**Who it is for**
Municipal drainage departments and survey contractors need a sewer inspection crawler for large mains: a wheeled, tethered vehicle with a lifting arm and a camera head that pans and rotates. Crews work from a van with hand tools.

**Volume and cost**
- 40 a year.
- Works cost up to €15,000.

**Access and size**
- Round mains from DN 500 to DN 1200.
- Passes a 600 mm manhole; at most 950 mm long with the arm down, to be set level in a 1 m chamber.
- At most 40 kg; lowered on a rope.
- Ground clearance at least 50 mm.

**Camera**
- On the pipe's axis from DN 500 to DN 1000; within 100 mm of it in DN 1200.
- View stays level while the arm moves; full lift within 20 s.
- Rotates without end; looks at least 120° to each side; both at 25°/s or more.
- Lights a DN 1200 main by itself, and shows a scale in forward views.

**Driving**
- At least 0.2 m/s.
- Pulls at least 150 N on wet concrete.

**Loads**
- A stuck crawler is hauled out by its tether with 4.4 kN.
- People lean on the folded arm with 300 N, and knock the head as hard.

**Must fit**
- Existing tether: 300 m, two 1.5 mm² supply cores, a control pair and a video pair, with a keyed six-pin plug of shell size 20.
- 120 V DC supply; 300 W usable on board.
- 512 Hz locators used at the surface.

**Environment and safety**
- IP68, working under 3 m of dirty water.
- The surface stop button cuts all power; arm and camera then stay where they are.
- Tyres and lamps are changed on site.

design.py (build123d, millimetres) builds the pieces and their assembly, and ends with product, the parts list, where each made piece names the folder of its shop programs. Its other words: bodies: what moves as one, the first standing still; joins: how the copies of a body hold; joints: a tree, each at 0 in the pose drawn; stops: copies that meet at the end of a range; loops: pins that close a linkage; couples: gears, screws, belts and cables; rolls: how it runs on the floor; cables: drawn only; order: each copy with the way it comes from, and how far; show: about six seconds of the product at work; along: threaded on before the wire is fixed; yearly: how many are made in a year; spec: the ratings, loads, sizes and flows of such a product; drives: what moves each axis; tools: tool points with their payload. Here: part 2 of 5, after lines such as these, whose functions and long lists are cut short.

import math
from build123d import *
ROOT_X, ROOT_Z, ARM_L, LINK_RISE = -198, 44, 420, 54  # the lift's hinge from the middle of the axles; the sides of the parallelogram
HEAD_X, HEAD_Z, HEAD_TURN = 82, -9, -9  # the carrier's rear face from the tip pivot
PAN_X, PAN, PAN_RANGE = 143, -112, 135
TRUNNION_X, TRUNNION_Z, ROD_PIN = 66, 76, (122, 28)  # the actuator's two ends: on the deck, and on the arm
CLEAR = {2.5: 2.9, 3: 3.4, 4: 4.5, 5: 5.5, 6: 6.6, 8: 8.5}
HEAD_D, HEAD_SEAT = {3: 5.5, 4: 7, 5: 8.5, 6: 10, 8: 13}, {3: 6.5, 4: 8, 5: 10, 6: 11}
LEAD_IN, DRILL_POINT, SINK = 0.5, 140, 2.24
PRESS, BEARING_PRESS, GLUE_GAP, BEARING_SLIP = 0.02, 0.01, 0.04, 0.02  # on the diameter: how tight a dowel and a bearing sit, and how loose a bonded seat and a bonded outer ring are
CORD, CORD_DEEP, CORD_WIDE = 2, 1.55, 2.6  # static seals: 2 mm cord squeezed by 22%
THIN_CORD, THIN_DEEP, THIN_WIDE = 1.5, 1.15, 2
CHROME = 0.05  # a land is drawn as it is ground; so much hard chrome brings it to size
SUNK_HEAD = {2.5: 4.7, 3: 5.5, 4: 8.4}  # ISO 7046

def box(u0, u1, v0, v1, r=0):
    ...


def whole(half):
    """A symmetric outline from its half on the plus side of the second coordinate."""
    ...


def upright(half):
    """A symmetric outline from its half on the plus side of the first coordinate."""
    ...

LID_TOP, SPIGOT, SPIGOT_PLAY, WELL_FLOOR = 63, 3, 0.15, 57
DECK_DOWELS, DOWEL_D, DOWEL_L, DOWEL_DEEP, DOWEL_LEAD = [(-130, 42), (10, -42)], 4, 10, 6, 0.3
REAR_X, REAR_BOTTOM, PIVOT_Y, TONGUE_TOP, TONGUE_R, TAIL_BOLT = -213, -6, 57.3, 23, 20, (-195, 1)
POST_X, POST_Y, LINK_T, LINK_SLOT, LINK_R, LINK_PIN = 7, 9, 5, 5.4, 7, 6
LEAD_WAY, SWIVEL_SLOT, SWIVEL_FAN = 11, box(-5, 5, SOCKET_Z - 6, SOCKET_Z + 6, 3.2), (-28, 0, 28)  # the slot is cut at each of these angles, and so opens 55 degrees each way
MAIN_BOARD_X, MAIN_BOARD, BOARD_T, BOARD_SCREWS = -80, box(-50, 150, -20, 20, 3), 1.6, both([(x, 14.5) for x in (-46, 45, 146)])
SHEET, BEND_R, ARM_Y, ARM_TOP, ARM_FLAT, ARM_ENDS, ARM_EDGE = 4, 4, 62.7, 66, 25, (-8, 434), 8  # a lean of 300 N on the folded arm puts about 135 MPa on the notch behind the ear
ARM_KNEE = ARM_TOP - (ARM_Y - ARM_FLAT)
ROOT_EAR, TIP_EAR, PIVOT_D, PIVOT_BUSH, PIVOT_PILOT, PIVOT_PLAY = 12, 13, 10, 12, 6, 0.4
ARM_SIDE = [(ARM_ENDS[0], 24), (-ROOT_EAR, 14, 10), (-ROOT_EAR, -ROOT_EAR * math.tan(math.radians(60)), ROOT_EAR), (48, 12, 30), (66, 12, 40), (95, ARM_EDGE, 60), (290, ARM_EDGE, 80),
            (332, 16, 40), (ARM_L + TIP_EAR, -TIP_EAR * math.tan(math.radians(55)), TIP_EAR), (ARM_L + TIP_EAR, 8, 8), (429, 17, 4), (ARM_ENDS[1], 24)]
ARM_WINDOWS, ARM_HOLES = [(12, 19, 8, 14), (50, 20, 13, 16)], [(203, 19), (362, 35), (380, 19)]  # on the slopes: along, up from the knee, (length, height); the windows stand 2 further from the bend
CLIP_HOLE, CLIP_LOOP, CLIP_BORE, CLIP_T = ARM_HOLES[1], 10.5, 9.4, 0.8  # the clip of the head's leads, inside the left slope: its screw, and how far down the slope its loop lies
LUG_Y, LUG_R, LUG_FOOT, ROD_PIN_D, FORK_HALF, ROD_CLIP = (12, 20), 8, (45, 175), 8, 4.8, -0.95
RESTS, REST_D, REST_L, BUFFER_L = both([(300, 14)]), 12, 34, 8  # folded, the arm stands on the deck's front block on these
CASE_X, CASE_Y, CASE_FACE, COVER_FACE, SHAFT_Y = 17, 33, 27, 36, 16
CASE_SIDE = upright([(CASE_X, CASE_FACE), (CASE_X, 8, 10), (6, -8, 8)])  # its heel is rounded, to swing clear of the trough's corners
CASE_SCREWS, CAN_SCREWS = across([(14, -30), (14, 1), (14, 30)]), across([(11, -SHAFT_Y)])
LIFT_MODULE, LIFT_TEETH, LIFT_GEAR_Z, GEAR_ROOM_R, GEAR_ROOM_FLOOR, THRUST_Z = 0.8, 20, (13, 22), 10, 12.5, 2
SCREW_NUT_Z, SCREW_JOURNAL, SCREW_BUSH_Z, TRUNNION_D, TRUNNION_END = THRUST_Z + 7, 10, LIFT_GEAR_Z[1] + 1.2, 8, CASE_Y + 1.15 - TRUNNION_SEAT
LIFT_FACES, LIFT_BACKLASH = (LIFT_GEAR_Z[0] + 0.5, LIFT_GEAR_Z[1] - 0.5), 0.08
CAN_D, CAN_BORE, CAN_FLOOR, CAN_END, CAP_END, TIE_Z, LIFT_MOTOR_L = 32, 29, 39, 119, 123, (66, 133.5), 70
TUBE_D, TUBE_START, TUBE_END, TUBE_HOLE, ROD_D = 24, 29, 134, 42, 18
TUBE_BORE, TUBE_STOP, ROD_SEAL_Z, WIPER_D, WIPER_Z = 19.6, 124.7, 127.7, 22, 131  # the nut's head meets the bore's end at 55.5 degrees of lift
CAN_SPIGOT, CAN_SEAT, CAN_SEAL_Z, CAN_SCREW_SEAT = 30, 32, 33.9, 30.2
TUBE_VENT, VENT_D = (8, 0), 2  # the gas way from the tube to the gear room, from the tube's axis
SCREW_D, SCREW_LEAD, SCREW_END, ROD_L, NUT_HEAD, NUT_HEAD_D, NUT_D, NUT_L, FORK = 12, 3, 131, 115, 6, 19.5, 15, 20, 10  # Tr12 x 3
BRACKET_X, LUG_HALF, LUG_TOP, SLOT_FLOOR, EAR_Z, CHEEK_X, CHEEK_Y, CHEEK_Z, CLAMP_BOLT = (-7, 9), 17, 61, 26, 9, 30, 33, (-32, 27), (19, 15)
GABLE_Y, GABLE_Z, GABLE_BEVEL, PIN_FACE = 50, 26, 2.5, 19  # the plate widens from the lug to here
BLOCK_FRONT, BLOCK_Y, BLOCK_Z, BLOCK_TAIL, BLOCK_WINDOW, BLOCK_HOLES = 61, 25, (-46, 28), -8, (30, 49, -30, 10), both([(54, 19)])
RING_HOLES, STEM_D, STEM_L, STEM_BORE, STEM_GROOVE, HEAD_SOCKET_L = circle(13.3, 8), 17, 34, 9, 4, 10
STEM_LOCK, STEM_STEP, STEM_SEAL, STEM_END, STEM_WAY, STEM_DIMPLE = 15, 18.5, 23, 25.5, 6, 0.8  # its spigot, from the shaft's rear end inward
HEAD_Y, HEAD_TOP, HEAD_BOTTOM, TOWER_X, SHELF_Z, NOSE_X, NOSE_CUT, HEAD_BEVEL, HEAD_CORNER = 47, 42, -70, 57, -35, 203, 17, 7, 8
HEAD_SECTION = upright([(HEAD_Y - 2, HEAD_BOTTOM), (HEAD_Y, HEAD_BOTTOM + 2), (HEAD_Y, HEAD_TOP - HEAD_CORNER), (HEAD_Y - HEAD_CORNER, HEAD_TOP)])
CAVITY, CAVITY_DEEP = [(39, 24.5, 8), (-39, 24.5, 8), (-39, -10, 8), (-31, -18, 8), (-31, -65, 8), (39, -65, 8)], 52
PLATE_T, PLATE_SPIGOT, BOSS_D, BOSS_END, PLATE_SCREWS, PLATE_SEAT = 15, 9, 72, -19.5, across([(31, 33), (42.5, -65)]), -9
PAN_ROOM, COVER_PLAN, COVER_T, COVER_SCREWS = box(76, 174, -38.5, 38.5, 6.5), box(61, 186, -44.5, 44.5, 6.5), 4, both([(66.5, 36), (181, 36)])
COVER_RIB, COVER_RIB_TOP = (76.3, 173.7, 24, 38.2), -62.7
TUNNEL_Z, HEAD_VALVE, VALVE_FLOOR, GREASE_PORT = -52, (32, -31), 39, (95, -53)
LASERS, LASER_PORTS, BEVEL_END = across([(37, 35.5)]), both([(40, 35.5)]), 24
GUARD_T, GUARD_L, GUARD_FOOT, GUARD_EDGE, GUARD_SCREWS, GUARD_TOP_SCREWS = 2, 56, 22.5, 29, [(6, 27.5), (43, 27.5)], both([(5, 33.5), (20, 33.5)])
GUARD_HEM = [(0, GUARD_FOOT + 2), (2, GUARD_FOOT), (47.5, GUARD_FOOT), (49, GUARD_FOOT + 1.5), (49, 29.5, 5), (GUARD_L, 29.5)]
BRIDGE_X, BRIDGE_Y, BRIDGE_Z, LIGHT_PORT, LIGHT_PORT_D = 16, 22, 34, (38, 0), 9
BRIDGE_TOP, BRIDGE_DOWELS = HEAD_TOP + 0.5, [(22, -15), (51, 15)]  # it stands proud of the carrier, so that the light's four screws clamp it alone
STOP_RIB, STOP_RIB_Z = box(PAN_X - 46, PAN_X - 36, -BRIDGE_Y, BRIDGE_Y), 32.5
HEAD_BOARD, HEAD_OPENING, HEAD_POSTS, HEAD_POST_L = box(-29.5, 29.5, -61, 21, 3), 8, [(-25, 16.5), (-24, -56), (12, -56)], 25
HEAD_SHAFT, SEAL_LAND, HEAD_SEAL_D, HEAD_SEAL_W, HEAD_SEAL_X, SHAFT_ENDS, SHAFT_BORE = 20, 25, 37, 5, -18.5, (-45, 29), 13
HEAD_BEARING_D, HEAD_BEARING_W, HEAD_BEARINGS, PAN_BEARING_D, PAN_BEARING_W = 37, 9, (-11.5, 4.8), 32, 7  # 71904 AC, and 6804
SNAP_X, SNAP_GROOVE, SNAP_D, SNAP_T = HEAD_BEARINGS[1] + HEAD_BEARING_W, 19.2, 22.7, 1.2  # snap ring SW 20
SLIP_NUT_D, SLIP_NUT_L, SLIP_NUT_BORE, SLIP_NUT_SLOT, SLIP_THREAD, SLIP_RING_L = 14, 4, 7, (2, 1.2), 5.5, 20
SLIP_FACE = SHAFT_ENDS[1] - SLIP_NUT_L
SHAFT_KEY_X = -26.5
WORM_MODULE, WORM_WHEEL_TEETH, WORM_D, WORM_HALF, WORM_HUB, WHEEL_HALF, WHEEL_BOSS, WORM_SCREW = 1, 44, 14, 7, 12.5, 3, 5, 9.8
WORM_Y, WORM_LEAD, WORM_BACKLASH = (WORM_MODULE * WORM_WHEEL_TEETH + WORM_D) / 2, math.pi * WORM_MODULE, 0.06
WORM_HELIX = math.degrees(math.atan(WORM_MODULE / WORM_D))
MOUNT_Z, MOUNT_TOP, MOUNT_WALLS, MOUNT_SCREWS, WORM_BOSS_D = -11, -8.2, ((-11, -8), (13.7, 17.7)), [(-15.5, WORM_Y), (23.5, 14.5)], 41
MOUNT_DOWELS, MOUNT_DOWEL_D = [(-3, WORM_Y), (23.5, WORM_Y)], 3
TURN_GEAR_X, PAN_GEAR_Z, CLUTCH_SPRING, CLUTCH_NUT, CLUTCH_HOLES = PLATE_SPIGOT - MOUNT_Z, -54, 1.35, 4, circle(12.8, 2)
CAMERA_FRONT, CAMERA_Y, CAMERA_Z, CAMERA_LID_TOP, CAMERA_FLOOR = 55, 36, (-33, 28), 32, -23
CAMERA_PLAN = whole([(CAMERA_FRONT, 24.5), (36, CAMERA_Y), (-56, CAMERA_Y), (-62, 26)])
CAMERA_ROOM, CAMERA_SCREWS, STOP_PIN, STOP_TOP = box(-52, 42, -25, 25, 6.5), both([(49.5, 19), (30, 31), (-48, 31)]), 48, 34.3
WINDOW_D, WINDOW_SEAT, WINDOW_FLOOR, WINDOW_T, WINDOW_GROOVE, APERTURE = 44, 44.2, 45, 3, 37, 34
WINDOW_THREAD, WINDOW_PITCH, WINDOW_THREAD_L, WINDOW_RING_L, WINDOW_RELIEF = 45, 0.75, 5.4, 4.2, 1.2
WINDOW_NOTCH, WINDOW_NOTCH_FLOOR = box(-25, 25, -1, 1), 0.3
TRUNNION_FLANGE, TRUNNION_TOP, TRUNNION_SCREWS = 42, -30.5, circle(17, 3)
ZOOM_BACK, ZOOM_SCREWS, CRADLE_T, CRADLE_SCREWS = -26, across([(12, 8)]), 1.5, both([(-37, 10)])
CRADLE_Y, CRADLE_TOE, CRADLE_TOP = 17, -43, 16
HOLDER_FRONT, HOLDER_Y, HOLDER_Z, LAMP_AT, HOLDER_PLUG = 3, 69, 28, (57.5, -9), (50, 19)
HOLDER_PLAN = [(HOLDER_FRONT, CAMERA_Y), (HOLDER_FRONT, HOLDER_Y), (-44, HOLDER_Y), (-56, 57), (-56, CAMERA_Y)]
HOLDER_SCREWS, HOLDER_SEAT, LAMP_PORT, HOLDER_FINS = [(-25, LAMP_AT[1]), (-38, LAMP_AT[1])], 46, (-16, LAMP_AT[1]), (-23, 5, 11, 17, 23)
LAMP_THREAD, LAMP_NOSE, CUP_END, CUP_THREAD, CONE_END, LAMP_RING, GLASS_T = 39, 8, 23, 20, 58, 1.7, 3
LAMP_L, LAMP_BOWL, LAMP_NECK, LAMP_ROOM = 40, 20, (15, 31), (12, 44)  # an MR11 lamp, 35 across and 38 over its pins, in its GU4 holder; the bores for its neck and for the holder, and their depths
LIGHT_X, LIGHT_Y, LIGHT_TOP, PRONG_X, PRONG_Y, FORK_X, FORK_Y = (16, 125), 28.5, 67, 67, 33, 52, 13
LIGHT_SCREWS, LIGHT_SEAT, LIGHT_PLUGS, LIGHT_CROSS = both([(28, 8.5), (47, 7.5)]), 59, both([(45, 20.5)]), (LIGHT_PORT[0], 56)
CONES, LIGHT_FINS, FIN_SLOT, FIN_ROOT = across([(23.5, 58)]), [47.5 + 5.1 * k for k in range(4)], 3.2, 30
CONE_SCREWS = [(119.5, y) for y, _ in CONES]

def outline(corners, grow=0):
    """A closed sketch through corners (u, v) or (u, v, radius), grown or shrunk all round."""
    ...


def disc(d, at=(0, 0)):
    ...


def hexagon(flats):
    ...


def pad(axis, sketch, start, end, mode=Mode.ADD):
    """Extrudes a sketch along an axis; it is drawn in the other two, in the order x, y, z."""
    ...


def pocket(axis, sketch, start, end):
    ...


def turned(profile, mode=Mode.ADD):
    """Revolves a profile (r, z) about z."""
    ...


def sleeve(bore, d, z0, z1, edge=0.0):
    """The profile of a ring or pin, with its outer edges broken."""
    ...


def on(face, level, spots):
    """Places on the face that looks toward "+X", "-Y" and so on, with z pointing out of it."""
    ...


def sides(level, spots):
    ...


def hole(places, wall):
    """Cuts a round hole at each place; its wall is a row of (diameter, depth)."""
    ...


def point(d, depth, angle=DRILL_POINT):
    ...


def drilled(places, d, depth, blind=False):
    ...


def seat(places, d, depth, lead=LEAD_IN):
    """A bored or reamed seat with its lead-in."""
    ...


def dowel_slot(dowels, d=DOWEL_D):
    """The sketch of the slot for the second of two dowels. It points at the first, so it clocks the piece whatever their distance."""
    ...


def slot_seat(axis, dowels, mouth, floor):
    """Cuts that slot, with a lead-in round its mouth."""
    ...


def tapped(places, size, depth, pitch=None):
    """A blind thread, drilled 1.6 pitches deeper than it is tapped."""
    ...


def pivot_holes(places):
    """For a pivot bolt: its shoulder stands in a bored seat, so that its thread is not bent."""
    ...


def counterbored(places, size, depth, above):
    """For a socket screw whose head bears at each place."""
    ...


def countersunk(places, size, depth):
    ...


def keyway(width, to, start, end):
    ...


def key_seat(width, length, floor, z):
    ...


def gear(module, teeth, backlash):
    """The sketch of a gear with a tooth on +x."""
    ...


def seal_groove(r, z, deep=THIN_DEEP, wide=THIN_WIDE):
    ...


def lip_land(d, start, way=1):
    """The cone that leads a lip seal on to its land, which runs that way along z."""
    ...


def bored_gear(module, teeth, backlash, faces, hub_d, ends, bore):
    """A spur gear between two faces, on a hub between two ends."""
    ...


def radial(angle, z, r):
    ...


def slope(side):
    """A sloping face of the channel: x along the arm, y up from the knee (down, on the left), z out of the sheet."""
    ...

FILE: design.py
def make_arm_channel():
    inset, outer = SHEET * math.tan(math.radians(22.5)), BEND_R + SHEET
    with BuildPart() as channel:
        pad("X", upright([(ARM_FLAT, ARM_TOP, outer), (ARM_Y, ARM_KNEE, outer), (ARM_Y, -25)]), -15, 440)
        pocket("X", upright([(ARM_FLAT - inset, ARM_TOP - SHEET, BEND_R), (ARM_Y - SHEET, ARM_KNEE - inset, BEND_R), (ARM_Y - SHEET, -25)]), -15, 440)
        pad("Y", [(ARM_ENDS[0], 70), *ARM_SIDE, (ARM_ENDS[1], 70)], -70, 70, Mode.INTERSECT)
        drilled(sides(ARM_Y, [(0, 0), (ARM_L, 0)]), PIVOT_BUSH, SHEET)
        for s in (-1, 1):
            for x, up, length, height in ARM_WINDOWS:
                extrude(outline(box(x - length / 2, x + length / 2, -s * up - height / 2, -s * up + height / 2, 3)).moved(slope(s)), SHEET + 1, both=True, mode=Mode.SUBTRACT)
            drilled([slope(s) * Pos(x, -s * up) for x, up in ARM_HOLES], 4, SHEET)  # the clip's is M4
    return channel.part


ROOF, LUG_FRONT, LUG_TIP = ARM_TOP - SHEET, ROD_PIN[0] + LUG_R, ROD_PIN[1] - LUG_R * math.tan(math.radians(67.5))
LUG_OUTLINE = [(LUG_FOOT[0], ROOF), (LUG_FOOT[0], ROOF - 3), (LUG_FRONT - 30, LUG_TIP + 30, 20), (LUG_FRONT, LUG_TIP, LUG_R), (LUG_FRONT, ROD_PIN[1] + 16, 4), (LUG_FOOT[1], ROOF - 3), (LUG_FOOT[1], ROOF)]


def make_arm_lug():
    with BuildPart() as lug:  # its long foot spreads the push over the channel's thin roof
        pad("Y", LUG_OUTLINE, *LUG_Y)
        drilled(on("+Y", LUG_Y[1], [ROD_PIN]), ROD_PIN_D + 2, LUG_Y[1] - LUG_Y[0])
    return lug.part


def make_rest_post():
    with BuildPart() as post:  # welded under the channel's roof; z from its free end
        turned(sleeve(0, REST_D, 0, REST_L, 0.3))
        tapped(on("-Z", 0, [(0, 0)]), 5, 10)
    return post.part


def make_rod_pin():
    r, head = ROD_PIN_D / 2 - 0.02, ROD_D + 0.2
    with BuildPart() as pin:  # headed, with a groove for its clip
        turned([(0, ROD_CLIP - 1.5), (r - LEAD_IN, ROD_CLIP - 1.5), (r, ROD_CLIP - 1), *seal_groove(r, ROD_CLIP + 0.375, r - 3, 0.75), (r, head), (5.5, head), (5.5, head + 1.7), (5.2, head + 2), (0, head + 2)])
    return pin.part


def make_link():
    with BuildPart() as link:
        with BuildSketch():
            with Locations((ARM_L / 2, 0)):
                SlotCenterToCenter(ARM_L, 2 * LINK_R)
        extrude(amount=LINK_T)
        drilled(on("+Z", LINK_T, [(0, 0), (ARM_L, 0)]), LINK_PIN + 2, LINK_T)
    return link.part


def make_pivot_bolt():
    r, neck, foot = PIVOT_D / 2 - 0.02, ARM_Y - PIVOT_Y + PIVOT_PLAY, -PIVOT_PILOT
    with BuildPart() as bolt:
        turned([(0, foot - 13), (3.2, foot - 13), (4, foot - 12.2), (4, foot - 2), (3.1, foot - 2), (3.1, foot), (r - 0.2, foot), (r, foot + 0.2),
                (r, neck), (8.5, neck), (8.5, neck + 1.5), (7.5, neck + 1.5), (7.5, neck + 6.2), (6.4, neck + 7), (0, neck + 7)])  # M8
        pocket("Z", disc(20) - hexagon(13), neck + 1.5, neck + 7)
    return bolt.part


def make_trunnion_screw():
    r, end = TRUNNION_D / 2 - 0.02, TRUNNION_END
    with BuildPart() as screw:  # M10 x 1; the two set the actuator's place across the deck
        turned([(0, end - 7), (r - LEAD_IN, end - 7), (r, end - 7 + LEAD_IN), (r, end), (4.4, end), (5, end + 0.6), (5, 1.4), (4.4, 2), (0, 2)])
        pocket("Z", box(-0.8, 0.8, -6, 6), 0.2, 2)
    return screw.part


def make_gear_case():
    with BuildPart() as case:
        pad("Y", CASE_SIDE, -CASE_Y, CASE_Y)
        pocket("Z", box(-GEAR_ROOM_R, GEAR_ROOM_R, -SHAFT_Y - GEAR_ROOM_R, SHAFT_Y + GEAR_ROOM_R, GEAR_ROOM_R - 0.001), GEAR_ROOM_FLOOR, CASE_FACE)
        seat(on("+Z", GEAR_ROOM_FLOOR, [(0, SHAFT_Y)]), 19 - BEARING_PRESS, GEAR_ROOM_FLOOR - THRUST_Z, 0.3)
        drilled(on("+Z", GEAR_ROOM_FLOOR, [(0, 0)]), 5 - PRESS, 9, blind=True)
        tapped(on("+Z", CASE_FACE, CASE_SCREWS), 3, 8.5)
        seat(sides(CASE_Y, [(0, 0)]), TRUNNION_D + 2, 6.2, 0.3)
    return case.part


def make_gear_cover():
    with BuildPart() as cover:  # its joint with the case is closed with flange sealant
        pad("Z", box(-CASE_X, CASE_X, -CASE_Y, CASE_Y), CASE_FACE, COVER_FACE)
        pad("Z", disc(2 * GEAR_ROOM_R - 0.06, (0, SHAFT_Y)), SCREW_BUSH_Z, CASE_FACE)
        seat(on("-Z", SCREW_BUSH_Z, [(0, SHAFT_Y)]), SCREW_JOURNAL + 2, TUBE_START - SCREW_BUSH_Z, 0.3)
        hole(on("+Z", COVER_FACE, [(0, SHAFT_Y)]), [(TUBE_D, 0), (TUBE_D, 5.4), (TUBE_D - 1, 5.4), (TUBE_D - 1, COVER_FACE - TUBE_START)])  # M24 x 1
        drilled(on("+Z", COVER_FACE, [(TUBE_VENT[0], TUBE_VENT[1] + SHAFT_Y)]), VENT_D, COVER_FACE - SCREW_BUSH_Z)
        drilled(on("+Z", COVER_FACE, [(0, -SHAFT_Y)]), 11, COVER_FACE - CASE_FACE)
        seat(on("+Z", COVER_FACE, [(0, -SHAFT_Y)]), CAN_SPIGOT, COVER_FACE - CAN_SEAT)
        drilled(on("-Z", CASE_FACE, [(0, 0)]), 5, 5, blind=True)
        drilled(on("+Z", COVER_FACE, CASE_SCREWS), CLEAR[3], COVER_FACE - CASE_FACE)
        counterbored(on("-Z", CAN_SCREW_SEAT, CAN_SCREWS), 3, CAN_SEAT - CAN_SCREW_SEAT, CAN_SCREW_SEAT - CASE_FACE)
    return cover.part


def make_lift_gear():
    with BuildPart() as wheel:
        bored_gear(LIFT_MODULE, LIFT_TEETH, LIFT_BACKLASH, LIFT_FACES, 13.5, LIFT_GEAR_Z, 8.02)
        keyway(2, 5, *LIFT_GEAR_Z)
    return wheel.part


def make_lift_idler():
    with BuildPart() as wheel:
        bored_gear(LIFT_MODULE, LIFT_TEETH, LIFT_BACKLASH, LIFT_FACES, 9, (GEAR_ROOM_FLOOR + 0.1, CASE_FACE - 0.1), 5.05)
    return wheel.part


def make_motor_can():
    r, bore, spigot, shoulder = CAN_D / 2, CAN_BORE / 2, CAN_SPIGOT / 2 - 0.02, COVER_FACE + 0.1
    with BuildPart() as can:  # its spigot stands on the floor of the cover's seat; the ring round it stays tight when a knock gaps that face
        turned([(8.01, CAN_SEAT), (spigot - 0.3, CAN_SEAT), (spigot, CAN_SEAT + 0.3), *seal_groove(spigot, CAN_SEAL_Z), (spigot, shoulder), (r - 0.3, shoulder), (r, shoulder + 0.3),
                (r, CAN_END), (bore + LEAD_IN, CAN_END), (bore, CAN_END - LEAD_IN), (bore, CAN_FLOOR), (8.01, CAN_FLOOR)])
        drilled(on("-Z", CAN_SEAT, [(x, 0) for x, _ in CAN_SCREWS]), CLEAR[3], CAN_FLOOR - CAN_SEAT)
    return can.part


def make_can_cap():
    r = CAN_BORE / 2 + 0.035
    with BuildPart() as cap:  # 0.07 tight in the can
        turned([(4, CAN_END - 6), (r - LEAD_IN, CAN_END - 6), (r, CAN_END - 5.5), *seal_groove(r, CAN_END - 3), (r, CAN_END), (CAN_D / 2, CAN_END), (CAN_D / 2, CAP_END - 2), (CAN_D / 2 - 2, CAP_END), (4, CAP_END)])  # M8 x 1
    return cap.part


def make_screw_tube():
    r, pilot, wide, bore, wiper = TUBE_D / 2, TUBE_D / 2 - 0.65, TUBE_BORE / 2, ROD_D / 2 + 0.03, WIPER_D / 2
    with BuildPart() as tube:  # M24 x 1; the step in its bore is the lift's top stop, and takes the drive's peak of 1.5 kN with 36 MPa
        turned([(wide, TUBE_START), (pilot, TUBE_START), (pilot, TUBE_START + 1.8), (r, TUBE_START + 2.4), (r, TUBE_END - 0.3), (r - 0.3, TUBE_END), (wiper, TUBE_END), (wiper, WIPER_Z),
                (bore + 0.3, WIPER_Z), (bore, WIPER_Z - 0.3), *seal_groove(bore, ROD_SEAL_Z, -THIN_DEEP)[::-1], (bore, TUBE_STOP), (wide, TUBE_STOP)])
        for s in (-1, 1):  # spanner flats
            pocket("Z", box(-r, r, s * (r - 1), s * (r + 1)), TUBE_END - 22, TUBE_END - 12)
        drilled([radial(0, TUBE_HOLE, r)], 3.5, 1)  # for a hook spanner
    return tube.part


def make_push_rod():
    r = ROD_D / 2
    with BuildPart() as rod:  # z from the rod's pin
        turned([(NUT_D / 2 + 0.3, NUT_HEAD - ROD_L), (r - 0.3, NUT_HEAD - ROD_L), (r, NUT_HEAD - ROD_L + 0.3), (r, 6), (r - 2, 8), (0, 8), (0, NUT_L - ROD_L), (NUT_D / 2, NUT_L - ROD_L), (NUT_D / 2, NUT_HEAD - ROD_L + 0.3)])
        drilled(on("-Z", NUT_L - ROD_L, [(0, 0)]), SCREW_D + 1, ROD_L - NUT_L - FORK - 3.5, blind=True)
        pocket("X", box(-FORK_HALF, FORK_HALF, -FORK, 14, 3.2), -r, r)
        drilled(on("+Y", r, [(0, 0)]), ROD_PIN_D, ROD_D)
    return rod.part


def make_tip_bracket():
    back, front = BRACKET_X
    with BuildPart() as bracket:
        pad("X", upright([(LUG_HALF, LUG_TOP), (GABLE_Y, GABLE_Z), (GABLE_Y, EAR_Z, 4.5), (PIVOT_Y, EAR_Z), (PIVOT_Y, -EAR_Z), (CHEEK_Y, -20, 6.5), (CHEEK_Y, CHEEK_Z[0])]), back, front)
        chamfer(bracket.edges().filter_by(Plane.YZ).filter_by_position(Axis.Z, GABLE_Z + 1, LUG_TOP - 1), GABLE_BEVEL)
        for s in (-1, 1):
            pad("X", box(s * (BLOCK_Y + 0.05), s * CHEEK_Y, *CHEEK_Z), front, CHEEK_X)
        pocket("X", box(-LINK_SLOT / 2, LINK_SLOT / 2, SLOT_FLOOR, LUG_TOP + 5, LINK_SLOT / 2 - 0.1), back, front)
        drilled(sides(GABLE_Y, [(0, LINK_RISE)]), LINK_PIN + 2, GABLE_Y - PIN_FACE)
        drilled(on("-Y", -PIN_FACE, [(0, LINK_RISE)]), LINK_PIN - PRESS, 2 * PIN_FACE)
        pivot_holes(sides(PIVOT_Y, [(0, 0)]))
        drilled(sides(CHEEK_Y, [CLAMP_BOLT]), CLEAR[8], CHEEK_Y - BLOCK_Y)
        drilled(on("-X", back, [(0, HEAD_Z)]), STEM_D + 1, front - back)
    return bracket.part


def make_coupling_block():
    with BuildPart() as block:
        pad("X", box(-BLOCK_Y, BLOCK_Y, *BLOCK_Z), BRACKET_X[1], BLOCK_FRONT)
        pad("X", box(-BLOCK_Y, BLOCK_Y, BLOCK_Z[0], CHEEK_Z[0] - 0.1), BLOCK_TAIL, BRACKET_X[1])
        pocket("Y", box(*BLOCK_WINDOW, 3.5), -BLOCK_Y, BLOCK_Y)  # a flat face spanner reaches the ring nut here, and swings 55 degrees
        drilled(on("-X", BRACKET_X[1], [(0, HEAD_Z)]), 24, BLOCK_WINDOW[0] - BRACKET_X[1])
        seat(on("+X", BLOCK_FRONT, [(0, HEAD_Z)]), HEAD_SHAFT + 0.02, BLOCK_FRONT - BLOCK_WINDOW[1])
        pocket("X", box(0, HEAD_SHAFT / 2 + 1.4, HEAD_Z - 1.5, HEAD_Z + 1.5), BLOCK_WINDOW[1], BLOCK_FRONT)
        tapped(sides(BLOCK_Y, [CLAMP_BOLT]), 8, 15)
        tapped(on("+Z", BLOCK_Z[1], BLOCK_HOLES), 5, 8)
    return block.part


def make_ring_nut():
    with BuildPart() as nut:
        turned(sleeve(HEAD_SHAFT, 33, 0, 10, 1))  # M20 x 1
        drilled(on("-Z", 0, RING_HOLES), 3, 4, blind=True)  # 45 degrees apart; 10 N m on the spanner clamps the head with 2.5 kN
    return nut.part


def make_socket_stem():
    r, spigot, nose = STEM_D / 2, SHAFT_BORE / 2 - 0.03, LEAD_WAY / 2 - 0.03
    with BuildPart() as stem:  # it brings the head's socket out to the back of the tip bracket, where the fingers reach the plug; its ring passes the set screw's hole untouched
        turned([(STEM_WAY / 2, -STEM_END), (nose - LEAD_IN, -STEM_END), (nose, LEAD_IN - STEM_END), *seal_groove(nose, -STEM_SEAL), (nose, -STEM_STEP), (spigot - LEAD_IN, -STEM_STEP), (spigot, LEAD_IN - STEM_STEP),
                (spigot, 0), (r, 0), *seal_groove(r, STEM_GROOVE, 1, 1.5), (r, STEM_L), (STEM_WAY / 2, STEM_L)])
        drilled(on("+Z", STEM_L, [(0, 0)]), STEM_BORE, STEM_L - 2, blind=True)  # room for the wires' slack
        tapped(on("+Z", STEM_L, [(0, 0)]), 14, 8.5, pitch=1)
        drilled([radial(180, -STEM_LOCK, spigot)], 3.2, STEM_DIMPLE)
    return stem.part


# ---- Head
def make_head_shaft():
    r, land, collar, (back, front) = HEAD_SHAFT / 2, SEAL_LAND / 2 - CHROME, BLOCK_FRONT - HEAD_X, SHAFT_ENDS
    bore, way, step, shoulder = SHAFT_BORE / 2, LEAD_WAY / 2, back + STEM_STEP + LEAD_IN, SLIP_FACE - SLIP_RING_L
    with BuildPart() as shaft:  # stands still in the coupling block; M20 x 1 on both ends, M14 x 1 for the slip ring's nut
        turned([(bore + LEAD_IN, back), (r - 0.7, back), (r, back + 0.7), (r, collar), (14, collar), (14, collar + 2), (land, collar + 2), *lip_land(SEAL_LAND, HEAD_BEARINGS[0], -1)[::-1], (r, HEAD_BEARINGS[0]),
                *seal_groove(r, SNAP_X + SNAP_T / 2 - 0.05, r - SNAP_GROOVE / 2, SNAP_T + 0.1), (r, front - 0.7), (r - 0.7, front), (SLIP_NUT_D / 2, front), (SLIP_NUT_D / 2, front - SLIP_THREAD),
                (bore, front - SLIP_THREAD), (bore, shoulder), (way, shoulder), (way, step + 1.7), (bore, step), (bore, back + LEAD_IN)])
        key_seat(3, 8, r - 1.8, SHAFT_KEY_X)
        drilled([radial(180, back + STEM_LOCK, r)], 3, r)  # M3, for the stem's set screw; the coupling block covers it
    return shaft.part


def make_slip_ring_nut():
    wide, deep = SLIP_NUT_SLOT
    with BuildPart() as nut:  # M14 x 1; it clamps the slip ring's capsule on the shoulder in the shaft
        turned(sleeve(SLIP_NUT_BORE, SLIP_NUT_D, 0, SLIP_NUT_L, 0.6))
        pocket("Z", box(-SLIP_NUT_D, SLIP_NUT_D, -wide / 2, wide / 2), SLIP_NUT_L - deep, SLIP_NUT_L)
    return nut.part


def make_bearing_spacer():
    with BuildPart() as spacer:  # matched to the shoulder between the bearings: it sets their light preload, and keeps the clutch's spring off their balls
        turned(sleeve(HEAD_SHAFT + 0.1, 23.5, HEAD_BEARINGS[0] + HEAD_BEARING_W, HEAD_BEARINGS[1], 0.2))
    return spacer.part


def make_clutch_nut():
    with BuildPart() as nut:  # M20 x 1; a pin spanner sets the clutch
        turned(sleeve(HEAD_SHAFT, 31, 0, CLUTCH_NUT, 0.4))
        drilled(on("+Z", CLUTCH_NUT, CLUTCH_HOLES), 2.5, CLUTCH_NUT)
    return nut.part


def mount_holes(frame, depth):
    """The threads and the dowels' seats of a worm drive's mount."""
    tapped([frame * p for p in on("+Z", MOUNT_Z, MOUNT_SCREWS)], 3, depth)
    drilled([frame * p for p in on("+Z", MOUNT_Z, MOUNT_DOWELS)], MOUNT_DOWEL_D - PRESS, 4, blind=True)


TURN_GEAR, PAN_GEAR = Pos(TURN_GEAR_X, 0, 0) * Rot(0, 90, 0), Pos(PAN_X, 0, PAN_GEAR_Z) * Rot(0, 180, 0)


def make_rear_plate():
    boss = TURN_GEAR_X - WHEEL_HALF - 1
    with BuildPart() as plate:
        pad("X", HEAD_SECTION, -PLATE_T, 0)
        chamfer(plate.edges().group_by(Axis.X)[0], 2)
        pad("X", outline(CAVITY, -SPIGOT_PLAY), 0, PLATE_SPIGOT)
        chamfer(plate.edges().group_by(Axis.X)[-1], LEAD_IN)
        pad("X", disc(BOSS_D), BOSS_END, -PLATE_T)
        pad("X", disc(WORM_BOSS_D), PLATE_SPIGOT, boss)
        drilled(on("+X", boss, [(0, 0)]), HEAD_BEARING_D - 3, boss - BOSS_END)
        seat(on("-X", BOSS_END, [(0, 0)]), HEAD_BEARING_D - BEARING_PRESS, HEAD_BEARINGS[0] + HEAD_BEARING_W - BOSS_END)
        seat(on("+X", boss, [(0, 0)]), HEAD_BEARING_D - BEARING_PRESS, boss - HEAD_BEARINGS[1])
        counterbored(on("-X", PLATE_SEAT, PLATE_SCREWS), 3, -PLATE_SEAT, PLATE_T + PLATE_SEAT)
        mount_holes(TURN_GEAR, 7)
        tapped(on("+X", PLATE_SPIGOT, HEAD_POSTS), 3, 7)
    return plate.part


def make_head_carrier():
    ceiling, seat_z, bevel = PAN_GEAR_Z - MOUNT_Z, HEAD_BOTTOM + COVER_T, HEAD_BEVEL
    recess = lambda top, grow=0: [(TOWER_X - grow, top), (TOWER_X - grow, SHELF_Z - grow, 6.5 + grow), (NOSE_X + 20, SHELF_Z - grow), (NOSE_X + 20, top)]
    with BuildPart() as carrier:
        pad("X", HEAD_SECTION, 0, NOSE_X)
        pad("Z", whole([(0, HEAD_Y), (NOSE_X - NOSE_CUT, HEAD_Y), (NOSE_X, HEAD_Y - NOSE_CUT)]), HEAD_BOTTOM, HEAD_TOP, Mode.INTERSECT)
        pocket("Y", recess(HEAD_TOP), -HEAD_Y, HEAD_Y)
        for s in (-1, 1):  # the bevel runs out under the guards, and leaves the lasers' rings a full, flat land
            loft([outline(recess(BEVEL_END, grow)).moved(Plane.XZ.offset(s * (HEAD_Y - bevel + grow)).location) for grow in (0, bevel)], ruled=True, mode=Mode.SUBTRACT)
        hole(sides(HEAD_Y, [(TOWER_X + 0.3, BEVEL_END)]), [(2 * bevel + 0.6, 0), (0, bevel + 0.3)])
        pocket("X", CAVITY, 0, CAVITY_DEEP)
        pocket("X", outline(CAVITY, CORD_WIDE - SPIGOT_PLAY), 0, CORD_DEEP)
        tapped(on("-X", 0, PLATE_SCREWS), 3, 8.5)
        pocket("Z", outline(COVER_PLAN, 0.15), HEAD_BOTTOM, seat_z)
        pocket("Z", PAN_ROOM, seat_z, ceiling)
        pocket("Z", outline(PAN_ROOM, 1.2 + CORD_WIDE) - outline(PAN_ROOM, 1.2), seat_z, seat_z + CORD_DEEP)
        pad("Z", disc(WORM_BOSS_D, (PAN_X, 0)), PAN_GEAR_Z + WHEEL_HALF + 1, ceiling)
        drilled(on("+Z", SHELF_Z, [(PAN_X, 0)]), PAN_BEARING_D - 3, SHELF_Z - PAN_GEAR_Z)
        seat(on("+Z", SHELF_Z, [(PAN_X, 0)]), HEAD_SEAL_D, HEAD_SEAL_W)
        seat(on("+Z", SHELF_Z - HEAD_SEAL_W, [(PAN_X, 0)]), PAN_BEARING_D - BEARING_PRESS, SHELF_Z - HEAD_SEAL_W - PAN_GEAR_Z - WHEEL_BOSS)
        mount_holes(PAN_GEAR, 4.5)
        tapped(on("-Z", seat_z, COVER_SCREWS), 3, 7.5)
        drilled(on("-X", CAVITY_DEEP, [(0, TUNNEL_Z)]), 10, PAN_ROOM[0][0] - CAVITY_DEEP)
        pocket("Z", box(BRIDGE_X - 0.1, TOWER_X + 20, -BRIDGE_Y - 0.1, BRIDGE_Y + 0.1, 5.5), BRIDGE_Z, HEAD_TOP)
        tapped(on("+Z", BRIDGE_Z, LIGHT_SCREWS), 4, 6.6)
        drilled(on("+Z", BRIDGE_Z, BRIDGE_DOWELS), DOWEL_D - PRESS, DOWEL_DEEP, blind=True)
        drilled(on("+Z", BRIDGE_Z, [LIGHT_PORT]), LIGHT_PORT_D, BRIDGE_Z - CAVITY[0][1])  # passes the light's plug
        tapped(on("+X", TOWER_X, LASERS), 8, 8, pitch=1)
        hole(on("+X", TOWER_X, LASERS), [(5, 0), *point(5, TOWER_X - LASER_PORTS[0][0] + 2, 118)])
        hole(on("+Z", HEAD_TOP, LASER_PORTS), [(5, 0), (5, 5.5), (4.2, 5.5), (4.2, 22)])  # M5: the lasers' wires go down here
        tapped(sides(HEAD_Y, GUARD_SCREWS) + on("+Z", HEAD_TOP, GUARD_TOP_SCREWS), 2.5, 4.8)
        hole(on("-Y", -VALVE_FLOOR, [HEAD_VALVE]), [(22, VALVE_FLOOR - HEAD_Y), (22, 0), (8, 0), (8, 9)])  # M8 x 1
        drilled(on("+Y", HEAD_Y, [HEAD_VALVE]), 8, HEAD_Y - CAVITY[0][0])  # M8 x 1, for the relief valve
        hole(on("-Y", 4.5 - HEAD_Y, [GREASE_PORT]), [(9, -4.5), (9, 0), (4, 0), (4, 5)])  # M4
    return carrier.part

def make_bottom_cover():
    back, front, inner, outer = COVER_RIB
    with BuildPart() as cover:  # two ribs keep it flat on its seal between the screws
        pad("Z", COVER_PLAN, HEAD_BOTTOM, HEAD_BOTTOM + COVER_T)
        for s in (-1, 1):
            pad("Z", box(back, front, s * inner, s * outer, 6.3), HEAD_BOTTOM + COVER_T, COVER_RIB_TOP)
        countersunk(on("-Z", HEAD_BOTTOM, COVER_SCREWS), 3, COVER_T)
    return cover.part


def make_bridge():
    with BuildPart() as bridge:  # the upper arm of the camera's fork
        pad("Z", whole([(BRIDGE_X, BRIDGE_Y, 5.5), (PAN_X + BRIDGE_Y, BRIDGE_Y, BRIDGE_Y - 0.5)]), BRIDGE_Z, BRIDGE_TOP)
        pad("Z", STOP_RIB, STOP_RIB_Z, BRIDGE_Z)
        seat(on("-Z", BRIDGE_Z, [(PAN_X, 0)]), 10, BRIDGE_TOP - BRIDGE_Z, 0.3)
        seat(on("-Z", BRIDGE_Z, BRIDGE_DOWELS[:1]), DOWEL_D, BRIDGE_TOP - BRIDGE_Z, DOWEL_LEAD)  # the dowels keep the bush over the pan bearing
        slot_seat("Z", BRIDGE_DOWELS, BRIDGE_Z, BRIDGE_TOP)
        drilled(on("+Z", BRIDGE_TOP, LIGHT_SCREWS), CLEAR[4], BRIDGE_TOP - BRIDGE_Z)
        drilled(on("+Z", BRIDGE_TOP, [LIGHT_PORT]), LIGHT_PORT_D, BRIDGE_TOP - BRIDGE_Z)
        drilled(on("+Z", BRIDGE_TOP, [LIGHT_PORT]) + on("-Z", BRIDGE_Z, [LIGHT_PORT]), LIGHT_PORT_D + 4, THIN_DEEP)
    return bridge.part


def make_right_guard():
    t, out = GUARD_T, GUARD_T * math.tan(math.radians(22.5))
    knee, shoulder = HEAD_TOP - HEAD_CORNER, HEAD_Y - HEAD_CORNER
    with BuildPart() as guard:  # stands 0.35 clear of the carrier's bevelled corners between its bends
        pad("X", [(-HEAD_Y, GUARD_FOOT), (-HEAD_Y, knee + 0.5, t), (-shoulder - 0.5, HEAD_TOP, t), (-GUARD_EDGE, HEAD_TOP), (-GUARD_EDGE, HEAD_TOP + t),
                  (-shoulder - 0.5 - out, HEAD_TOP + t, 2 * t), (-HEAD_Y - t, knee + 0.5 + out, 2 * t), (-HEAD_Y - t, GUARD_FOOT)], 0, GUARD_L)
        pad("Y", [*GUARD_HEM, (GUARD_L, HEAD_TOP + t), (0, HEAD_TOP + t)], -HEAD_Y - t, 0, Mode.INTERSECT)
        countersunk(on("-Y", -HEAD_Y - t, GUARD_SCREWS) + on("+Z", HEAD_TOP + t, GUARD_TOP_SCREWS[0::2]), 2.5, t)
    return guard.part


def make_left_guard():
    with BuildPart() as guard:
        add(make_right_guard())
        mirror(about=Plane.XZ, mode=Mode.REPLACE)
    return guard.part


def make_head_board():
    with BuildPart() as board:
        pad("Z", HEAD_BOARD, 0, BOARD_T)
        drilled(on("+Z", BOARD_T, HEAD_POSTS), 3.2, BOARD_T)
        drilled(on("+Z", BOARD_T, [(0, 0)]), HEAD_OPENING, BOARD_T)
    return board.part


def make_worm_wheel():
    twist = math.degrees(2 * WHEEL_HALF * math.tan(math.radians(WORM_HELIX)) / (WORM_MODULE * WORM_WHEEL_TEETH / 2))
    with BuildPart() as wheel:  # held on its shaft by friction: the overload clutch
        face = gear(WORM_MODULE, WORM_WHEEL_TEETH, WORM_BACKLASH).moved(Pos(0, 0, -WHEEL_HALF) * Rot(0, 0, -twist / 2))
        add(Solid.extrude_linear_with_rotation(face, (0, 0, -WHEEL_HALF), (0, 0, 2 * WHEEL_HALF), twist))
        pad("Z", disc(23.5), -WHEEL_BOSS, -WHEEL_HALF)
        seat(on("+Z", WHEEL_HALF, [(0, 0)]), HEAD_SHAFT + 0.03, WHEEL_HALF + WHEEL_BOSS, 0.3)
    return wheel.part


WORM_TIP, WORM_ROOT = WORM_D / 2 + WORM_MODULE, WORM_D / 2 - 1.25 * WORM_MODULE
WORM_FLOOR = WORM_LEAD / 2 - 2.5 * WORM_MODULE * math.tan(math.radians(20)) + 0.04  # the width of the groove at its root
WORM_HUB_R = 5.5
WORM_CREST = WORM_HALF - (WORM_TIP - WORM_HUB_R)  # beyond this both ends are chamfered to below the root, so the thread leaves no feather; the wheel bears within 2.8 of the middle


def make_worm():
    mouth = WORM_FLOOR / 2 + (WORM_TIP + 0.2 - WORM_ROOT) * math.tan(math.radians(20))
    groove = outline([(WORM_ROOT, -WORM_FLOOR / 2), (WORM_TIP + 0.2, -mouth), (WORM_TIP + 0.2, mouth), (WORM_ROOT, WORM_FLOOR / 2)]).moved(Plane.XZ.location)
    one_turn = Solid.sweep(groove.face(), Wire([Edge.make_helix(WORM_LEAD, WORM_LEAD, WORM_D / 2)]), is_frenet=True)
    with BuildPart() as worm:  # one start, right-handed; its lead angle of 4 degrees holds the view without power
        turned([(2.01, -WORM_HALF), (WORM_HUB_R, -WORM_HALF), (WORM_TIP, -WORM_CREST), (WORM_TIP, WORM_CREST), (WORM_HUB_R, WORM_HALF), (WORM_HUB_R, WORM_HUB), (2.01, WORM_HUB)])
        for k in range(-3, 3):
            add(one_turn.moved(Pos(0, 0, k * WORM_LEAD)), mode=Mode.SUBTRACT)
        drilled([radial(180, WORM_SCREW, WORM_HUB_R)], 3, 5)  # M3
    return worm.part


def make_worm_mount():
    far, near = MOUNT_WALLS
    with BuildPart() as mount:
        pad("Z", [(-20, WORM_Y - 8), (near[0], WORM_Y - 8, 3.5), (19, 10), (28, 10), (28, WORM_Y + 8), (-20, WORM_Y + 8)], MOUNT_Z, MOUNT_TOP)
        pad("Z", box(*far, WORM_Y - 6, WORM_Y + 6), MOUNT_TOP, 6)
        pad("Z", box(*near, WORM_Y - 7.5, WORM_Y + 7.5), MOUNT_TOP, 7.5)
        drilled(on("+X", near[1], [(WORM_Y, 0)]), 10, near[1] - near[0])  # M10 x 1
        drilled(on("+X", far[1], [(WORM_Y, 0)]), 5.5, far[1] - far[0])
        drilled(on("+Z", MOUNT_TOP, MOUNT_SCREWS), CLEAR[3], MOUNT_TOP - MOUNT_Z)
        drilled(on("+Z", MOUNT_TOP, MOUNT_DOWELS[:1]), MOUNT_DOWEL_D, MOUNT_TOP - MOUNT_Z)  # both dowels set the mesh, and this one takes the worm's thrust
        pocket("Z", dowel_slot(MOUNT_DOWELS, MOUNT_DOWEL_D), MOUNT_Z, MOUNT_TOP)
    return mount.part


# ---- Camera
def make_camera_housing():
    bottom, top = CAMERA_Z
    with BuildPart() as housing:
        pad("Z", CAMERA_PLAN, bottom, top)
        chamfer(housing.edges().group_by(Axis.Z)[0], 1)
        pocket("Z", CAMERA_ROOM, CAMERA_FLOOR, top)
        pocket("Z", outline(CAMERA_ROOM, CORD_WIDE - SPIGOT_PLAY), top - CORD_DEEP, top)
        tapped(on("+Z", top, CAMERA_SCREWS), 3, 7.5)
        drilled(on("+X", CAMERA_FRONT, [(0, 0)]), APERTURE, CAMERA_FRONT - CAMERA_ROOM[1][0])
        drilled(on("+X", CAMERA_FRONT, [(0, 0)]), WINDOW_SEAT, CAMERA_FRONT - WINDOW_FLOOR)
        drilled(on("+X", CAMERA_FRONT, [(0, 0)]), WINDOW_THREAD, WINDOW_THREAD_L)  # M45 x 0.75
        pocket("X", disc(WINDOW_GROOVE + 2 * THIN_WIDE) - disc(WINDOW_GROOVE), WINDOW_FLOOR - THIN_DEEP, WINDOW_FLOOR)  # the window bears on the metal on both sides of its ring
        seat(on("-Z", bottom, [(0, 0)]), TRUNNION_FLANGE, TRUNNION_TOP - bottom)
        drilled(on("-Z", TRUNNION_TOP, [(0, 0)]), 20, THIN_DEEP)
        drilled(on("-Z", TRUNNION_TOP, [(0, 0)]), 12, CAMERA_FLOOR - TRUNNION_TOP)
        tapped(on("-Z", TRUNNION_TOP, TRUNNION_SCREWS), 3, 4.9)
        tapped(on("+Z", CAMERA_FLOOR, CRADLE_SCREWS), 3, 5.5)
        tapped(sides(CAMERA_Y, HOLDER_SCREWS), 4, 7.5)
        drilled(sides(CAMERA_Y, [LAMP_PORT]), 6, CAMERA_Y - CAMERA_ROOM[2][1])
    return housing.part


def make_camera_lid():
    with BuildPart() as lid:
        pad("Z", CAMERA_PLAN, CAMERA_Z[1], CAMERA_LID_TOP)
        chamfer(lid.edges().group_by(Axis.Z)[-1], 1)
        pad("Z", outline(CAMERA_ROOM, -SPIGOT_PLAY), CAMERA_Z[1] - 2, CAMERA_Z[1])
        turned([(0, CAMERA_LID_TOP), (7, CAMERA_LID_TOP), (7, BRIDGE_Z - 1.1), (3.97, BRIDGE_Z - 1.1), (3.97, 39.5), (3.47, 40), (0, 40)])  # the upper pivot
        pad("Z", disc(6, (STOP_PIN, 0)), CAMERA_LID_TOP, STOP_TOP)  # meets the rib under the bridge 14 degrees beyond each end of the pan
        countersunk(on("+Z", CAMERA_LID_TOP, CAMERA_SCREWS), 3, CAMERA_LID_TOP - CAMERA_Z[1])
    return lid.part


def make_pan_trunnion():
    r, land, flange = HEAD_SHAFT / 2, SEAL_LAND / 2 - CHROME, TRUNNION_FLANGE / 2 - 0.02
    under, shoulder, end = SHELF_Z + 0.5, PAN_GEAR_Z + WHEEL_BOSS + PAN_BEARING_W, PAN_GEAR_Z - 8.5
    with BuildPart() as trunnion:  # M20 x 1
        turned([(7, TRUNNION_TOP), (flange - LEAD_IN, TRUNNION_TOP), (flange, TRUNNION_TOP - LEAD_IN), (flange, under), (land, under), *lip_land(SEAL_LAND, shoulder)[::-1], (r, shoulder),
                (r, end + 0.7), (r - 0.7, end), (7, end), (6, end + 1), (6, TRUNNION_TOP - 1)])
        countersunk(on("-Z", under, TRUNNION_SCREWS), 3, TRUNNION_TOP - under)
    return trunnion.part


def make_window_ring():
    r, end = WINDOW_THREAD / 2, -WINDOW_RING_L
    with BuildPart() as ring:  # M45 x 0.75, screwed down on its flange: the cushion then keeps the window on its ring with 0.5 kN, a thirtieth of what the thread holds
        turned([(20.5, end), (r - 0.4, end), (r, end + 0.4), (r, -WINDOW_RELIEF), (r - 0.5, -WINDOW_RELIEF), (r - 0.5, 0), (23.3, 0), (23.3, 0.6), (22.9, 1), (21.2, 1), (20.5, 0.3)])
        pocket("Z", WINDOW_NOTCH, WINDOW_NOTCH_FLOOR, 1)  # for a lens spanner
    return ring.part


def make_camera_cradle():
    t = CRADLE_T
    with BuildPart() as cradle:
        pad("Y", [(CRADLE_TOE, CAMERA_FLOOR), (ZOOM_BACK, CAMERA_FLOOR, 2 * t), (ZOOM_BACK, CRADLE_TOP), (ZOOM_BACK - t, CRADLE_TOP), (ZOOM_BACK - t, CAMERA_FLOOR + t, t), (CRADLE_TOE, CAMERA_FLOOR + t)], -CRADLE_Y, CRADLE_Y)
        drilled(on("+Z", CAMERA_FLOOR + t, CRADLE_SCREWS) + on("-X", ZOOM_BACK - t, ZOOM_SCREWS), CLEAR[3], t)
    return cradle.part


def make_left_lamp_holder():
    with BuildPart() as holder:
        pad("Z", HOLDER_PLAN, -HOLDER_Z, HOLDER_Z)
        for z in HOLDER_FINS:
            pocket("Z", box(-60, 10, HOLDER_Y - 5, HOLDER_Y), z - FIN_SLOT / 2, z + FIN_SLOT / 2)
        tapped(on("+X", HOLDER_FRONT, [LAMP_AT]), CUP_THREAD, 8.5, pitch=1)
        drilled(on("+X", HOLDER_FRONT, [LAMP_AT]), LAMP_ROOM[0], HOLDER_FRONT - LAMP_PORT[0] + 3)
        tapped(on("+X", HOLDER_FRONT, [HOLDER_PLUG]), 8, 8, pitch=1)
        drilled(on("-Y", CAMERA_Y, [LAMP_PORT]), 6, LAMP_AT[0] - CAMERA_Y, blind=True)
        drilled(on("-Y", CAMERA_Y, [LAMP_PORT]), 10, THIN_DEEP)
        counterbored(on("+Y", HOLDER_SEAT, HOLDER_SCREWS), 4, HOLDER_SEAT - CAMERA_Y, HOLDER_Y - HOLDER_SEAT)
    return holder.part


def make_right_lamp_holder():
    with BuildPart() as holder:
        add(make_left_lamp_holder())
        mirror(about=Plane.XZ, mode=Mode.REPLACE)
    return holder.part


def lamp_nose(end):
    """The threaded end (M39 x 1) and the hollow for the lamp, alike on cups and cones."""
    r = LAMP_THREAD / 2
    return [(r - 0.8, end - LAMP_NOSE), (r - 0.8, end - LAMP_NOSE + 2), (r, end - LAMP_NOSE + 2), (r, end - 0.6), (r - 0.6, end), (17.7, end), (17.7, end - 2), (16.5, end - 2), (14.5, end - 10), (LAMP_NECK[0] / 2, end - LAMP_BOWL)]


def spigot_thread(d, length, bore):
    return [(bore / 2, -length), (d / 2 - 0.6, -length), (d / 2, 0.6 - length), (d / 2, -2), (d / 2 - 0.8, -2), (d / 2 - 0.8, 0)]


def make_lamp_cup():
    with BuildPart() as cup:  # M20 x 1; the lamp's holder stands behind it, in the block
        turned([*spigot_thread(CUP_THREAD, 7, LAMP_NECK[0]), (19, 0), (21, 2), (21, CUP_END - LAMP_NOSE), *lamp_nose(CUP_END)])
    return cup.part


def make_lamp_cone():
    with BuildPart() as cone:  # M10 x 1
        turned([*spigot_thread(10, 8, 6), (7.5, 0), (7.5, 19, 8), (12, 27), (13.2, 27), (15.5, 33), (16.7, 33), (18.8, 39), (20, 39), (21.5, 45), (22.5, 45), (22.5, CONE_END - LAMP_NOSE), *lamp_nose(CONE_END),
                (LAMP_NECK[0] / 2, CONE_END - LAMP_NECK[1]), (LAMP_ROOM[0] / 2, CONE_END - LAMP_NECK[1]), (LAMP_ROOM[0] / 2, CONE_END - LAMP_ROOM[1]), (3, CONE_END - LAMP_ROOM[1])])
    return cone.part


def bezel(d):
    """The profile of a ring that screws on a lamp's nose and presses its glass on the red seal."""
    r, lip = LAMP_THREAD / 2, LAMP_RING + GLASS_T
    return [(r, -LAMP_NOSE + 0.2), (d / 2 - 0.4, -LAMP_NOSE + 0.2), (d / 2, -LAMP_NOSE + 0.6), (d / 2, lip + 0.3), (d / 2 - 1, lip + 1.3), (17.5, lip + 1.3), (17.5, lip), (r - 0.55, lip), (r - 0.55, 1.6), (r, 1.6)]


def make_lamp_bezel():
    with BuildPart() as ring:
        turned(bezel(42))
    return ring.part


def make_cone_cap():
    with BuildPart() as ring:  # straight knurl
        turned(bezel(46.4))
    return ring.part


def make_light_body():
    back, front = LIGHT_X
    plan = whole([(back, LIGHT_Y - 7), (back + 7, LIGHT_Y), (PRONG_X - 4.5, LIGHT_Y, 6), (PRONG_X, PRONG_Y), (front, PRONG_Y), (front, FORK_Y), (FORK_X, FORK_Y, FORK_Y - 1)])
    with BuildPart() as body:
        pad("Z", plan, BRIDGE_TOP, LIGHT_TOP)
        chamfer(body.edges().group_by(Axis.Z)[-1], 1.5)
        for s in (-1, 1):
            pocket("Z", box(back, front, s * (GUARD_EDGE - 0.3), s * (PRONG_Y + 1)), HEAD_TOP, HEAD_TOP + GUARD_T + 0.3)
            for z in LIGHT_FINS:
                pocket("Z", box(back, front, s * FIN_ROOT, s * PRONG_Y), z - FIN_SLOT / 2, z + FIN_SLOT / 2)
        counterbored(on("+Z", LIGHT_SEAT, LIGHT_SCREWS), 4, LIGHT_SEAT - BRIDGE_TOP, LIGHT_TOP - LIGHT_SEAT)
        tapped(on("+X", front, CONES), 10, 10, pitch=1)
        drilled(on("+X", front, CONES), 7.6, front - LIGHT_CROSS[0] - 2, blind=True)
        drilled(on("+Z", LIGHT_TOP, CONE_SCREWS), 3, LIGHT_TOP - CONES[0][1])  # M3
        tapped(on("+Z", LIGHT_TOP, LIGHT_PLUGS), 10, 5.6, pitch=1)
        tapped(on("-Y", -LIGHT_Y, [LIGHT_CROSS]), 8, 5.5, pitch=1)
        drilled(on("-Y", -LIGHT_Y, [LIGHT_CROSS]), 6, LIGHT_Y + CONES[1][0], blind=True)
        drilled(on("-Z", BRIDGE_TOP, [LIGHT_PORT]), LIGHT_PORT_D, LIGHT_CROSS[1] - BRIDGE_TOP, blind=True)
        tapped(on("-X", back, [(0, LIGHT_CROSS[1])]), 8, 8.5, pitch=1)
        drilled(on("-X", back, [(0, LIGHT_CROSS[1])]), 4, LIGHT_CROSS[0] - back, blind=True)
    return body.part


# ---- Bought parts
def make_round(profile):
    with BuildPart() as part:
        turned(profile)
    return part.part


def shank(d, length):
    return [(0, -length), (0.38 * d, -length), (d / 2, 0.12 * d - length), (d / 2, 0)]


def make_cap_screw(d, length):
    with BuildPart() as screw:  # ISO 4762
        turned([*shank(d, length), (HEAD_D[d] / 2, 0), (HEAD_D[d] / 2, 0.9 * d), (HEAD_D[d] / 2 - 0.1 * d, d), (0, d)])
        pocket("Z", hexagon(0.8 * d), 0.45 * d, d)
    return screw.part


def make_sunk_screw(d, length):
    with BuildPart() as screw:  # ISO 10642
        turned([*shank(d, length)[:3], (d / 2, (1 - SINK) * d / 2), (SINK * d / 2, 0), (0, 0)])
        pocket("Z", hexagon(0.62 * d), -0.44 * d, 0)
    return screw.part


def cross_recess(d, top):
    for axis in "XY":
        pocket(axis, upright([(0.55 * d, top), (0.15 * d, top - 0.55 * d)]), -0.1 * d, 0.1 * d)


def make_sunk_cross_screw(d, length):
    rim = SUNK_HEAD[d] / 2
    with BuildPart() as screw:  # ISO 7046
        turned([*shank(d, length)[:3], (d / 2, (1 - SINK) * d / 2), (rim, rim - SINK * d / 2), (rim, 0), (0, 0)])
        cross_recess(d, 0)
    return screw.part


def make_cheese_screw(d, length):
    high = 0.65 * d
    with BuildPart() as screw:  # ISO 7048
        turned([*shank(d, length), (HEAD_D[d] / 2, 0), (HEAD_D[d] / 2, high, 0.1 * d), (0, high)])
        cross_recess(d, high)
    return screw.part


def make_set_screw(d, length):
    with BuildPart() as screw:  # ISO 4026
        turned([*shank(d, length), (0, 0)])
        pocket("Z", hexagon(d / 2), -0.39 * length, 0)
    return screw.part


def make_hex_bolt(d, length):
    flats, high = {6: (10, 4), 8: (13, 5.3)}[d]
    with BuildPart() as bolt:  # ISO 4017
        turned([*shank(d, length), (flats / 2, 0), (0.577 * flats, 0.1 * d), (0.577 * flats, high - 0.1 * d), (flats / 2, high), (0, high)])
        pocket("Z", disc(2 * flats) - hexagon(flats), 0, high)
    return bolt.part


def make_plug_screw(d, length, head, high, slotted=False):
    with BuildPart() as plug:
        turned([*shank(d, length), (head / 2, 0), (head / 2, high - 0.5), (head / 2 - 0.8, high), (0, high)])
        pocket("Z", box(-0.6, 0.6, -head, head) if slotted else hexagon(d / 2), high - (1.2 if slotted else 4), high)
    return plug.part


def make_dowel(d, length):
    return make_round(sleeve(0, d, 0, length, 0.1 * d))


def make_bush(bore, d, length, flange=0):
    """A plain bearing along -z; its flange stands on z = 0."""
    r, out = bore / 2 + 0.02, d / 2 + 0.025
    rim = [(out, 0), (flange / 2, 0), (flange / 2, 1), (r + 0.3, 1), (r, 0.7)] if flange else [(out, 0), (r, 0)]
    return make_round([(r, 0.3 - length), (r + 0.2, -length), (out - 0.3, -length), (out, 0.3 - length), *rim])


def make_bearing(bore, d, width):
    """The inner and the outer ring."""
    split = bore + 0.32 * (d - bore)
    inner = [(bore / 2, 0.3), (bore / 2 + 0.3, 0), (split / 2, 0), (split / 2, width), (bore / 2 + 0.3, width), (bore / 2, width - 0.3)]
    return make_round(inner), make_round(sleeve(split + 0.2, d, 0, width, 0.3))


def make_lip_seal(bore, d, width):
    r, out = bore / 2, d / 2 + 0.1
    return make_round([(out - 1.5, 0), (out, 0), (out, width), (r + 0.3, width), (r + 0.6, width / 2), (r - 0.15, 1.2), (r + 0.6, 0.4), (r + 1.8, 0.4), (r + 1.8, width - 1.5), (out - 1.5, width - 1.5)])


def make_double_seal(bore, d, width):
    """Two lips, back to back about z = 0: one faces the gas, the other the water."""
    r, out, half = bore / 2, d / 2 + 0.1, width / 2
    return make_round([(r + 0.6, 0), *whole([(r - 0.15, half - 1), (r + 0.6, half - 0.3), (r + 1.8, half - 0.3), (r + 1.8, 0.6), (out - 1.2, 0.6), (out - 1.2, half), (out, half)])])


def make_wiper():
    r, out = ROD_D / 2, WIPER_D / 2 + 0.1
    return make_round([(r + 0.3, WIPER_Z), (out, WIPER_Z), (out, TUBE_END), (r + 1, TUBE_END), (r + 0.3, TUBE_END + 0.9), (r - 0.15, TUBE_END + 0.9), (r + 0.3, TUBE_END - 1)])


def make_buffer():
    with BuildPart() as buffer:  # domed
        turned([*shank(5, 8), (REST_D / 2, 0), (REST_D / 2, BUFFER_L), (0, BUFFER_L)])
        with Locations((0, 0, BUFFER_L - REST_D)):
            Sphere(REST_D, mode=Mode.INTERSECT)
    return buffer.part


def make_o_ring(bore, cord):
    with BuildPart() as ring:
        Torus((bore + cord) / 2, cord / 2)
    return ring.part


def make_cord_seal(corners, grow):
    """An O-ring as it lies round an outline."""
    path = outline(corners, grow).wire()
    with BuildPart() as ring:
        sweep(disc(CORD).moved(Plane(path @ 0, z_dir=path % 0).location), path)
    return ring.part


def make_key(width, length):
    with BuildPart() as key:  # DIN 6885 A
        pad("X", box(-width / 2, width / 2, -length / 2, length / 2, width / 2 - 0.001), 0, width)
    return key.part


def make_circlip(bore, d, thick):
    with BuildPart() as clip:  # DIN 6799
        turned(sleeve(bore, d, 0, thick))
        pocket("Z", box(0, d, -0.425 * bore, 0.425 * bore), 0, thick)
    return clip.part


def make_snap_ring():
    with BuildPart() as ring:  # takes the thrust that a blow on the nose raises in the front bearing, which the clutch's spring alone would yield to
        turned(sleeve(SNAP_GROOVE, SNAP_D, 0, SNAP_T))
        pocket("Z", box(0, SNAP_D, -1.5, 1.5), 0, SNAP_T)
    return ring.part


def make_lead_clip():
    r = CLIP_BORE / 2 + CLIP_T
    with BuildPart() as clip:  # from its screw
        pad("X", disc(2 * r, (-CLIP_LOOP, r)), -5, 5)
        pad("Z", [(-5, -CLIP_LOOP), (5, -CLIP_LOOP), (5, 5, 4), (-5, 5, 4)], 0, 2 * CLIP_T)
        pocket("X", disc(CLIP_BORE, (-CLIP_LOOP, r)), -5, 5)
        drilled(on("+Z", 2 * CLIP_T, [(0, 0)]), CLEAR[4], 2 * CLIP_T)
    return clip.part


def make_post(length):
    with BuildPart() as post:
        turned([*shank(3, 6), (0, 0)])
        pad("Z", hexagon(5.5), 0, length)
        drilled(on("+Z", length, [(0, 0)]), 3, 7)
    return post.part
